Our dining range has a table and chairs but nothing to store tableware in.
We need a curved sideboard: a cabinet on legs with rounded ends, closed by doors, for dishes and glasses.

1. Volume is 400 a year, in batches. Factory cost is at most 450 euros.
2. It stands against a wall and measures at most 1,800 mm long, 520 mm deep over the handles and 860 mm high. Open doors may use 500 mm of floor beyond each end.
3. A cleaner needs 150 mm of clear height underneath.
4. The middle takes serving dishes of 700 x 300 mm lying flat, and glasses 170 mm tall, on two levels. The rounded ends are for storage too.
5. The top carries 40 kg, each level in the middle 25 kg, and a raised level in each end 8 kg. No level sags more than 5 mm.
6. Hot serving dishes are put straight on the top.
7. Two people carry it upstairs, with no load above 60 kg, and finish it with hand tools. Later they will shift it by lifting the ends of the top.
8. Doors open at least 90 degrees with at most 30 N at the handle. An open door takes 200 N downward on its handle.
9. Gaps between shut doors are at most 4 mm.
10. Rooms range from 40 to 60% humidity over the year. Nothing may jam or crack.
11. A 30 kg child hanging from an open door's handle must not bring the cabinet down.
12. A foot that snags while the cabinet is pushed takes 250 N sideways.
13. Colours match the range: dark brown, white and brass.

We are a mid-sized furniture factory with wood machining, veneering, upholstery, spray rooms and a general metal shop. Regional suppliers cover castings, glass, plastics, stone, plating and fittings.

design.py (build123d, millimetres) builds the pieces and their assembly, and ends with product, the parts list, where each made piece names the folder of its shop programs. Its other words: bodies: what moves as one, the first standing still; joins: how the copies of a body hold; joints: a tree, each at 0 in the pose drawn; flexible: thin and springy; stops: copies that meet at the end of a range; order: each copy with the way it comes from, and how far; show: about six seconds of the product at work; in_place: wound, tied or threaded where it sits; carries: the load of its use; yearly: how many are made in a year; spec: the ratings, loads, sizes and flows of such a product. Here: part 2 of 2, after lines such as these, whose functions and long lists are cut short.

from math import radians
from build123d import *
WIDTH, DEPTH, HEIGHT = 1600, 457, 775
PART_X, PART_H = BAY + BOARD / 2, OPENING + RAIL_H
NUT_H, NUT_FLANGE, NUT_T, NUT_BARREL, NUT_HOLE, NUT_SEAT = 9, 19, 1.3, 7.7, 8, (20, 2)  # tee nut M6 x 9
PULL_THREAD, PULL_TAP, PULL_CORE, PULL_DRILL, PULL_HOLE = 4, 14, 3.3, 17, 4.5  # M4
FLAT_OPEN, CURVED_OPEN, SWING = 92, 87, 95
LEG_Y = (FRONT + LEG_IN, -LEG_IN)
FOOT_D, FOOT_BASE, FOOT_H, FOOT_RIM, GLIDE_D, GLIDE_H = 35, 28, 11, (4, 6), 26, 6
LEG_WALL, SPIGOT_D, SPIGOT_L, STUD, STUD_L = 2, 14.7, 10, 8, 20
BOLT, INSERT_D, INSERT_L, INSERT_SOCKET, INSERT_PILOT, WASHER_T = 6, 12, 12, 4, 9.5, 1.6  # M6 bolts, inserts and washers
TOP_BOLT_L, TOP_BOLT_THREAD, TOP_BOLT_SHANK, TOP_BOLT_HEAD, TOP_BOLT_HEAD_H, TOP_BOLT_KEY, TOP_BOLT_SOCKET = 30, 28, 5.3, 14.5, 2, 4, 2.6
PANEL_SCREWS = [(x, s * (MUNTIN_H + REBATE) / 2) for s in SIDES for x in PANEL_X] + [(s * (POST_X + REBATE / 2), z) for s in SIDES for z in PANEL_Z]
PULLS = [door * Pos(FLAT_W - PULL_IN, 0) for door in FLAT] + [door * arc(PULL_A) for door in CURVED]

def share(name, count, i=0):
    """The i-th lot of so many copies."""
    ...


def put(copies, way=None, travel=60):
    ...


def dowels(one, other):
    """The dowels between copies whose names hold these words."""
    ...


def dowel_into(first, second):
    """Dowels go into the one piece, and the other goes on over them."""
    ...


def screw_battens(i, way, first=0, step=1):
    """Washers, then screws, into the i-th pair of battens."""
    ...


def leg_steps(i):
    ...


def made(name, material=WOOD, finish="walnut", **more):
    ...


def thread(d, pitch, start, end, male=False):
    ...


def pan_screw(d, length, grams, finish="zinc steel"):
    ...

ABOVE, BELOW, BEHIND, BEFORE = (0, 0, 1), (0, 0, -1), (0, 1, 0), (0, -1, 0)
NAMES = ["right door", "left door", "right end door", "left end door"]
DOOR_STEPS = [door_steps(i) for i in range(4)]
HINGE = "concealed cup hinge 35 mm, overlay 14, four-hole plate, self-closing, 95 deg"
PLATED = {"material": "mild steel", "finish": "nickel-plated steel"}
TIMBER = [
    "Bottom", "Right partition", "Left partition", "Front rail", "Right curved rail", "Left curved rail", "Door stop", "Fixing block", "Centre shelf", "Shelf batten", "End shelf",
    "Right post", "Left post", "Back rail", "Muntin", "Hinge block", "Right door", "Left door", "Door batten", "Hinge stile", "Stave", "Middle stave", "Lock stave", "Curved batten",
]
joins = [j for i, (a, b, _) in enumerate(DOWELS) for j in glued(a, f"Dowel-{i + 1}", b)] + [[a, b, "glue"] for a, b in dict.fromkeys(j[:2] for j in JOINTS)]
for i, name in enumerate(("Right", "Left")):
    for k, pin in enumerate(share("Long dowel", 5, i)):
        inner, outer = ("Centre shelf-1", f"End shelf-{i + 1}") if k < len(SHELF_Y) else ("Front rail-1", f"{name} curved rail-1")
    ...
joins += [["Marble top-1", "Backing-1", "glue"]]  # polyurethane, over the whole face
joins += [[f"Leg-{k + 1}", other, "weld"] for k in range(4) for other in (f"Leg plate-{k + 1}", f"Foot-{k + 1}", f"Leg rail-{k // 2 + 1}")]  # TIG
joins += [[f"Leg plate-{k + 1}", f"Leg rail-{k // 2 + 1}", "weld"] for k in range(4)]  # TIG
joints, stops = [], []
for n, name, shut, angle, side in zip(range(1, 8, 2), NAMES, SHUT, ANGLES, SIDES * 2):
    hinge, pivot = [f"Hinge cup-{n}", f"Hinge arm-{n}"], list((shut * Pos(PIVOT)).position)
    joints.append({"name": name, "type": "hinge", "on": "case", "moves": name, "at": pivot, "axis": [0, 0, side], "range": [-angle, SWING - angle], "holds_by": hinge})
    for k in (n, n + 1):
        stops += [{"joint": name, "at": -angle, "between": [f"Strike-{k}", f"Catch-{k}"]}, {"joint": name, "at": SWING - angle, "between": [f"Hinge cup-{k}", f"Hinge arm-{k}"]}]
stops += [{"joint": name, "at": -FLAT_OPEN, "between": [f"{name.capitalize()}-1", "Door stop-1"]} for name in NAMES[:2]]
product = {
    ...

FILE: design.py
    "pieces": {
        **{name: made(name)[name] for name in TIMBER},  # stained walnut and lacquered once glued up; each piece lists that coat as its own
        **made("Back panel", "plywood", "#4a332c paint"),
        **made("Backing", "birch plywood", "plywood"),
        **made("Inlay", "brass C360", "brass"),

        **made("Pull", "brass C360", "brass", threads=[thread(PULL_THREAD, 0.7, (0, 0, 0), (0, 0, PULL_TAP))]),
        **made("Leg", "mild steel S235", "brass"),
        **made("Leg plate", "mild steel S235", "brass"),
        **made("Leg rail", "mild steel S235", "brass"),
        **made("Foot", "mild steel S235", "brass", threads=[thread(STUD, 1.25, (0, 0, 0), (0, 0, FOOT_H + SPIGOT_L))]),
        "Marble top": {"bought": "white marble slab 1600 x 457 x 18, cut and polished", "material": "marble", "finish": "white marble", "grams": 33500},
        "Tee nut": {"bought": "tee nut M6 x 9, four prongs, steel", "material": "mild steel", "finish": "zinc steel", "grams": 3.8, "threads": [thread(BOLT, 1, (0, 0, NUT_T - NUT_H), (0, 0, NUT_T))]},
        "Hinge cup": {"bought": HINGE, "grams": 19, **PLATED},
        "Hinge arm": {"bought": HINGE, "grams": 48, **PLATED},
        "Catch": {"bought": "magnetic catch 46 x 15, steel case, 1 kg", "grams": 18, **PLATED},  # case, magnet and poles as one piece
        "Strike": {"bought": "strike disc 14 x 2.5 for a magnetic catch", "grams": 2.7, **PLATED},
        "Glide": {"bought": "levelling glide M8 x 20, base 26, 100 kg", "material": "PA6 on a steel stud", "finish": "black plastic", "grams": 12,
                  "threads": [thread(STUD, 1.25, (0, 0, GLIDE_H), (0, 0, GLIDE_H + STUD_L), True)]},
        # The buyer screws the lower brackets to the wall, pushes the sideboard back and tightens the ties from its ends; the wall's screws and plugs are left out
        "Anti-tip strap": {"bought": "ratchet tie of an anti-tip kit, 7.6 wide, nylon, 540 N", "material": "PA6", "finish": "black plastic", "grams": 3, "flexible": True},
        "Strap bracket": {"bought": "steel bracket of an anti-tip kit, 46 x 20", "material": "mild steel", "finish": "zinc steel", "grams": 10},
        "Dowel": {"bought": "wood dowel 8 x 30, beech, fluted", "material": "beech", "finish": "beech", "grams": 1},
        "Long dowel": {"bought": "wood dowel 8 x 50, beech, fluted", "material": "beech", "finish": "beech", "grams": 1.7},
        **{name: {"bought": "WOOD 3.5x16", "finish": "blackened steel"} for name in ("Cup screw", "Plate screw", "Panel screw")},
        "Block screw": {"bought": "WOOD 3.5x35", "finish": "blackened steel"},
        "Strike screw": {"bought": "WOOD 3x12", "finish": "blackened steel"},
        "Strap screw": pan_screw(3.5, 16, 1.3),
        "Batten screw": pan_screw(3.5, 32, 2.1, "#6b4a32 paint"),
        "Batten washer": {"bought": "ISO7089 M4", "finish": "#6b4a32 paint"},
        "Catch screw": pan_screw(3, 13, 0.8),
        "Pull screw": {"bought": "ISO7045 M4x30"},
        "Leg bolt": {"bought": "ISO7380 M6x20"},
        "Top bolt": {"bought": "furniture connector bolt M6 x 30, 4 mm hex socket, zinc steel", "material": "zinc steel", "finish": "zinc steel", "grams": 7.2,
                     "threads": [thread(BOLT, 1, (0, 0, -TOP_BOLT_L), (0, 0, TOP_BOLT_THREAD - TOP_BOLT_L), True)]},
        "Washer": {"bought": "large or penny washer ISO7093 M6, 18 x 1.6, zinc steel", "material": "mild steel", "finish": "zinc steel", "grams": 2.8},
        "Spring washer": {"bought": "spring lock washer M6, DIN 127 B, 6.1 x 11.8 x 1.6", "material": "spring steel", "finish": "zinc steel", "grams": 0.9},  # drawn without its split
        # The insert's outer thread is coarse and has no point; it is drawn plain
        "Insert": {"bought": "screw-in insert nut for wood M6 x 12, outer thread 12", "material": "zinc alloy", "finish": "zinc", "grams": 1.7,
                   "threads": [thread(BOLT, 1, (0, 0, -INSERT_L), (0, 0, -INSERT_SOCKET)), thread(INSERT_D, -3.5, (0, 0, 0), (0, 0, -INSERT_L), True)]},
    },
    "bodies": {"case": ["Bottom-1"], **{name: [c for step in steps for c in step["put"] if "arm" not in c] for name, steps in zip(NAMES, DOOR_STEPS)}},
    "joins": joins,
    "joints": joints,
    "stops": stops,
    "order": [
        {"group": "shelf", "steps": [put("Centre shelf-1"), put(share("Shelf batten", 2), BELOW), *screw_battens(4, BELOW)]},
        {"group": "rail", "steps": [put("Front rail-1"), *dowel_into("Front rail-1", "Door stop-1")]},
        *[{"group": f"bow {i + 1}", "steps": [put(rail), *[step for block in share("Fixing block", 2, i) for step in dowel_into(rail, block)]]}
          for i, rail in enumerate(("Right curved rail-1", "Left curved rail-1"))],
        {"group": "top", "steps": [put("Backing-1"), put(share("Tee nut", 4), ABOVE), put("Marble top-1", ABOVE)]},
        {"group": "core", "steps": [
            put("Right partition-1"), put(share("Long dowel", 5), (1, 0, 0)), put("@shelf", (-1, 0, 0)), put("@rail", (-1, 0, 0)), put("End shelf-1", (1, 0, 0)), put("@bow 1", (1, 0, 0)),
            put(share("Long dowel", 5, 1), (-1, 0, 0)), put("Left partition-1", (-1, 0, 0)), put("End shelf-2", (-1, 0, 0)), put("@bow 2", (-1, 0, 0))]},
        {"group": "back", "steps": [
            put("Back rail-1"), *dowel_into("Back rail-1", "Muntin-1"), *dowel_into("Back rail-1", "Muntin-2"), dowel_into("Muntin-1", "Back rail-2")[0], *dowel_into("Muntin-2", "Back rail-2"),
            *[step for post in ("Right post-1", "Left post-1") for step in (dowel_into("Back rail-1", post)[0], *dowel_into("Back rail-2", post))],
            put(share("Hinge block", 4), BEFORE)]},
        *[{"group": f"legs {i + 1}", "steps": leg_steps(i)} for i in range(2)],
        *[{"group": name, "steps": steps} for name, steps in zip(NAMES, DOOR_STEPS)],
        put("Bottom-1"), put(share("Insert", 8), BELOW),
        put(dowels("Bottom", "partition"), ABOVE), put("@core", ABOVE),
        put(dowels("Bottom", "Back rail") + dowels("partition", "Muntin") + dowels("curved rail", "post") + dowels("shelf", "post"), BEHIND), put("@back", BEHIND, 100),
        put("Back panel-1", BEHIND), put(share("Panel screw", len(PANEL_SCREWS)), BEHIND),  # once the open case is glued and lacquered
        *[put(copies, way) for k, way in enumerate((BELOW, ABOVE)) for copies in (share("Catch", 8)[k::2], [c for i in range(k, 8, 2) for c in share("Catch screw", 2, i)])],
        put("@legs 1", BELOW), put("@legs 2", BELOW), *[put(share(name, 8), BELOW) for name in ("Washer", "Spring washer", "Leg bolt")], put(share("Glide", 4), BELOW),
        *[put(f"@{name}", BEFORE, 450) for name in reversed(NAMES)],
        put(share("Plate screw", 8), (-1, 0, 0)), put(share("Plate screw", 8, 1), (1, 0, 0)), put(share("Block screw", 16), BEFORE),
        put("@top", ABOVE), put(share("Washer", 4, 2), BELOW), {"put": share("Top bolt", 4), "path": [[0, 0, -100], [0, -450, 0]]},
        put(share("Strap bracket", 2), BEHIND), put(share("Strap screw", 4), BEHIND), put(share("Strap bracket", 2, 1), BEHIND), {"put": share("Anti-tip strap", 2), "in_place": "threaded"},
    ],
    "show": [
        {"move": {name: -CURVED_OPEN for name in NAMES[2:]}, "seconds": 1.5}, {"move": {name: -FLAT_OPEN for name in NAMES[:2]}, "seconds": 1.5},
        {"move": {name: 0 for name in NAMES[:2]}, "seconds": 1.5}, {"move": {name: 0 for name in NAMES[2:]}, "seconds": 1.5},
    ],
    "carries": [{"on": [copy], "newtons": load} for copy, load in (("Marble top-1", 400), ("Centre shelf-1", 250), ("Bottom-1", 250), ("End shelf-1", 80), ("End shelf-2", 80))],

    "spec": {
        "size": [None, None, HEIGHT],
        "grams": 86000,
        "loads": [  # a foot snags while the sideboard is pushed, and a hand leans on an open door
            *[{"on": "Foot-1", "newtons": 250, "way": way, "at": [PART_X, LEG_Y[0], GLIDE_H]} for way in ([1, 0, 0], [0, 1, 0])],
            *[{"on": copy, "newtons": 200, "way": list(BELOW), "at": list(at.position)} for copy, at in (("Right door-1", PULLS[0]), ("Lock stave-1", PULLS[2]))],
        ],
    },
}
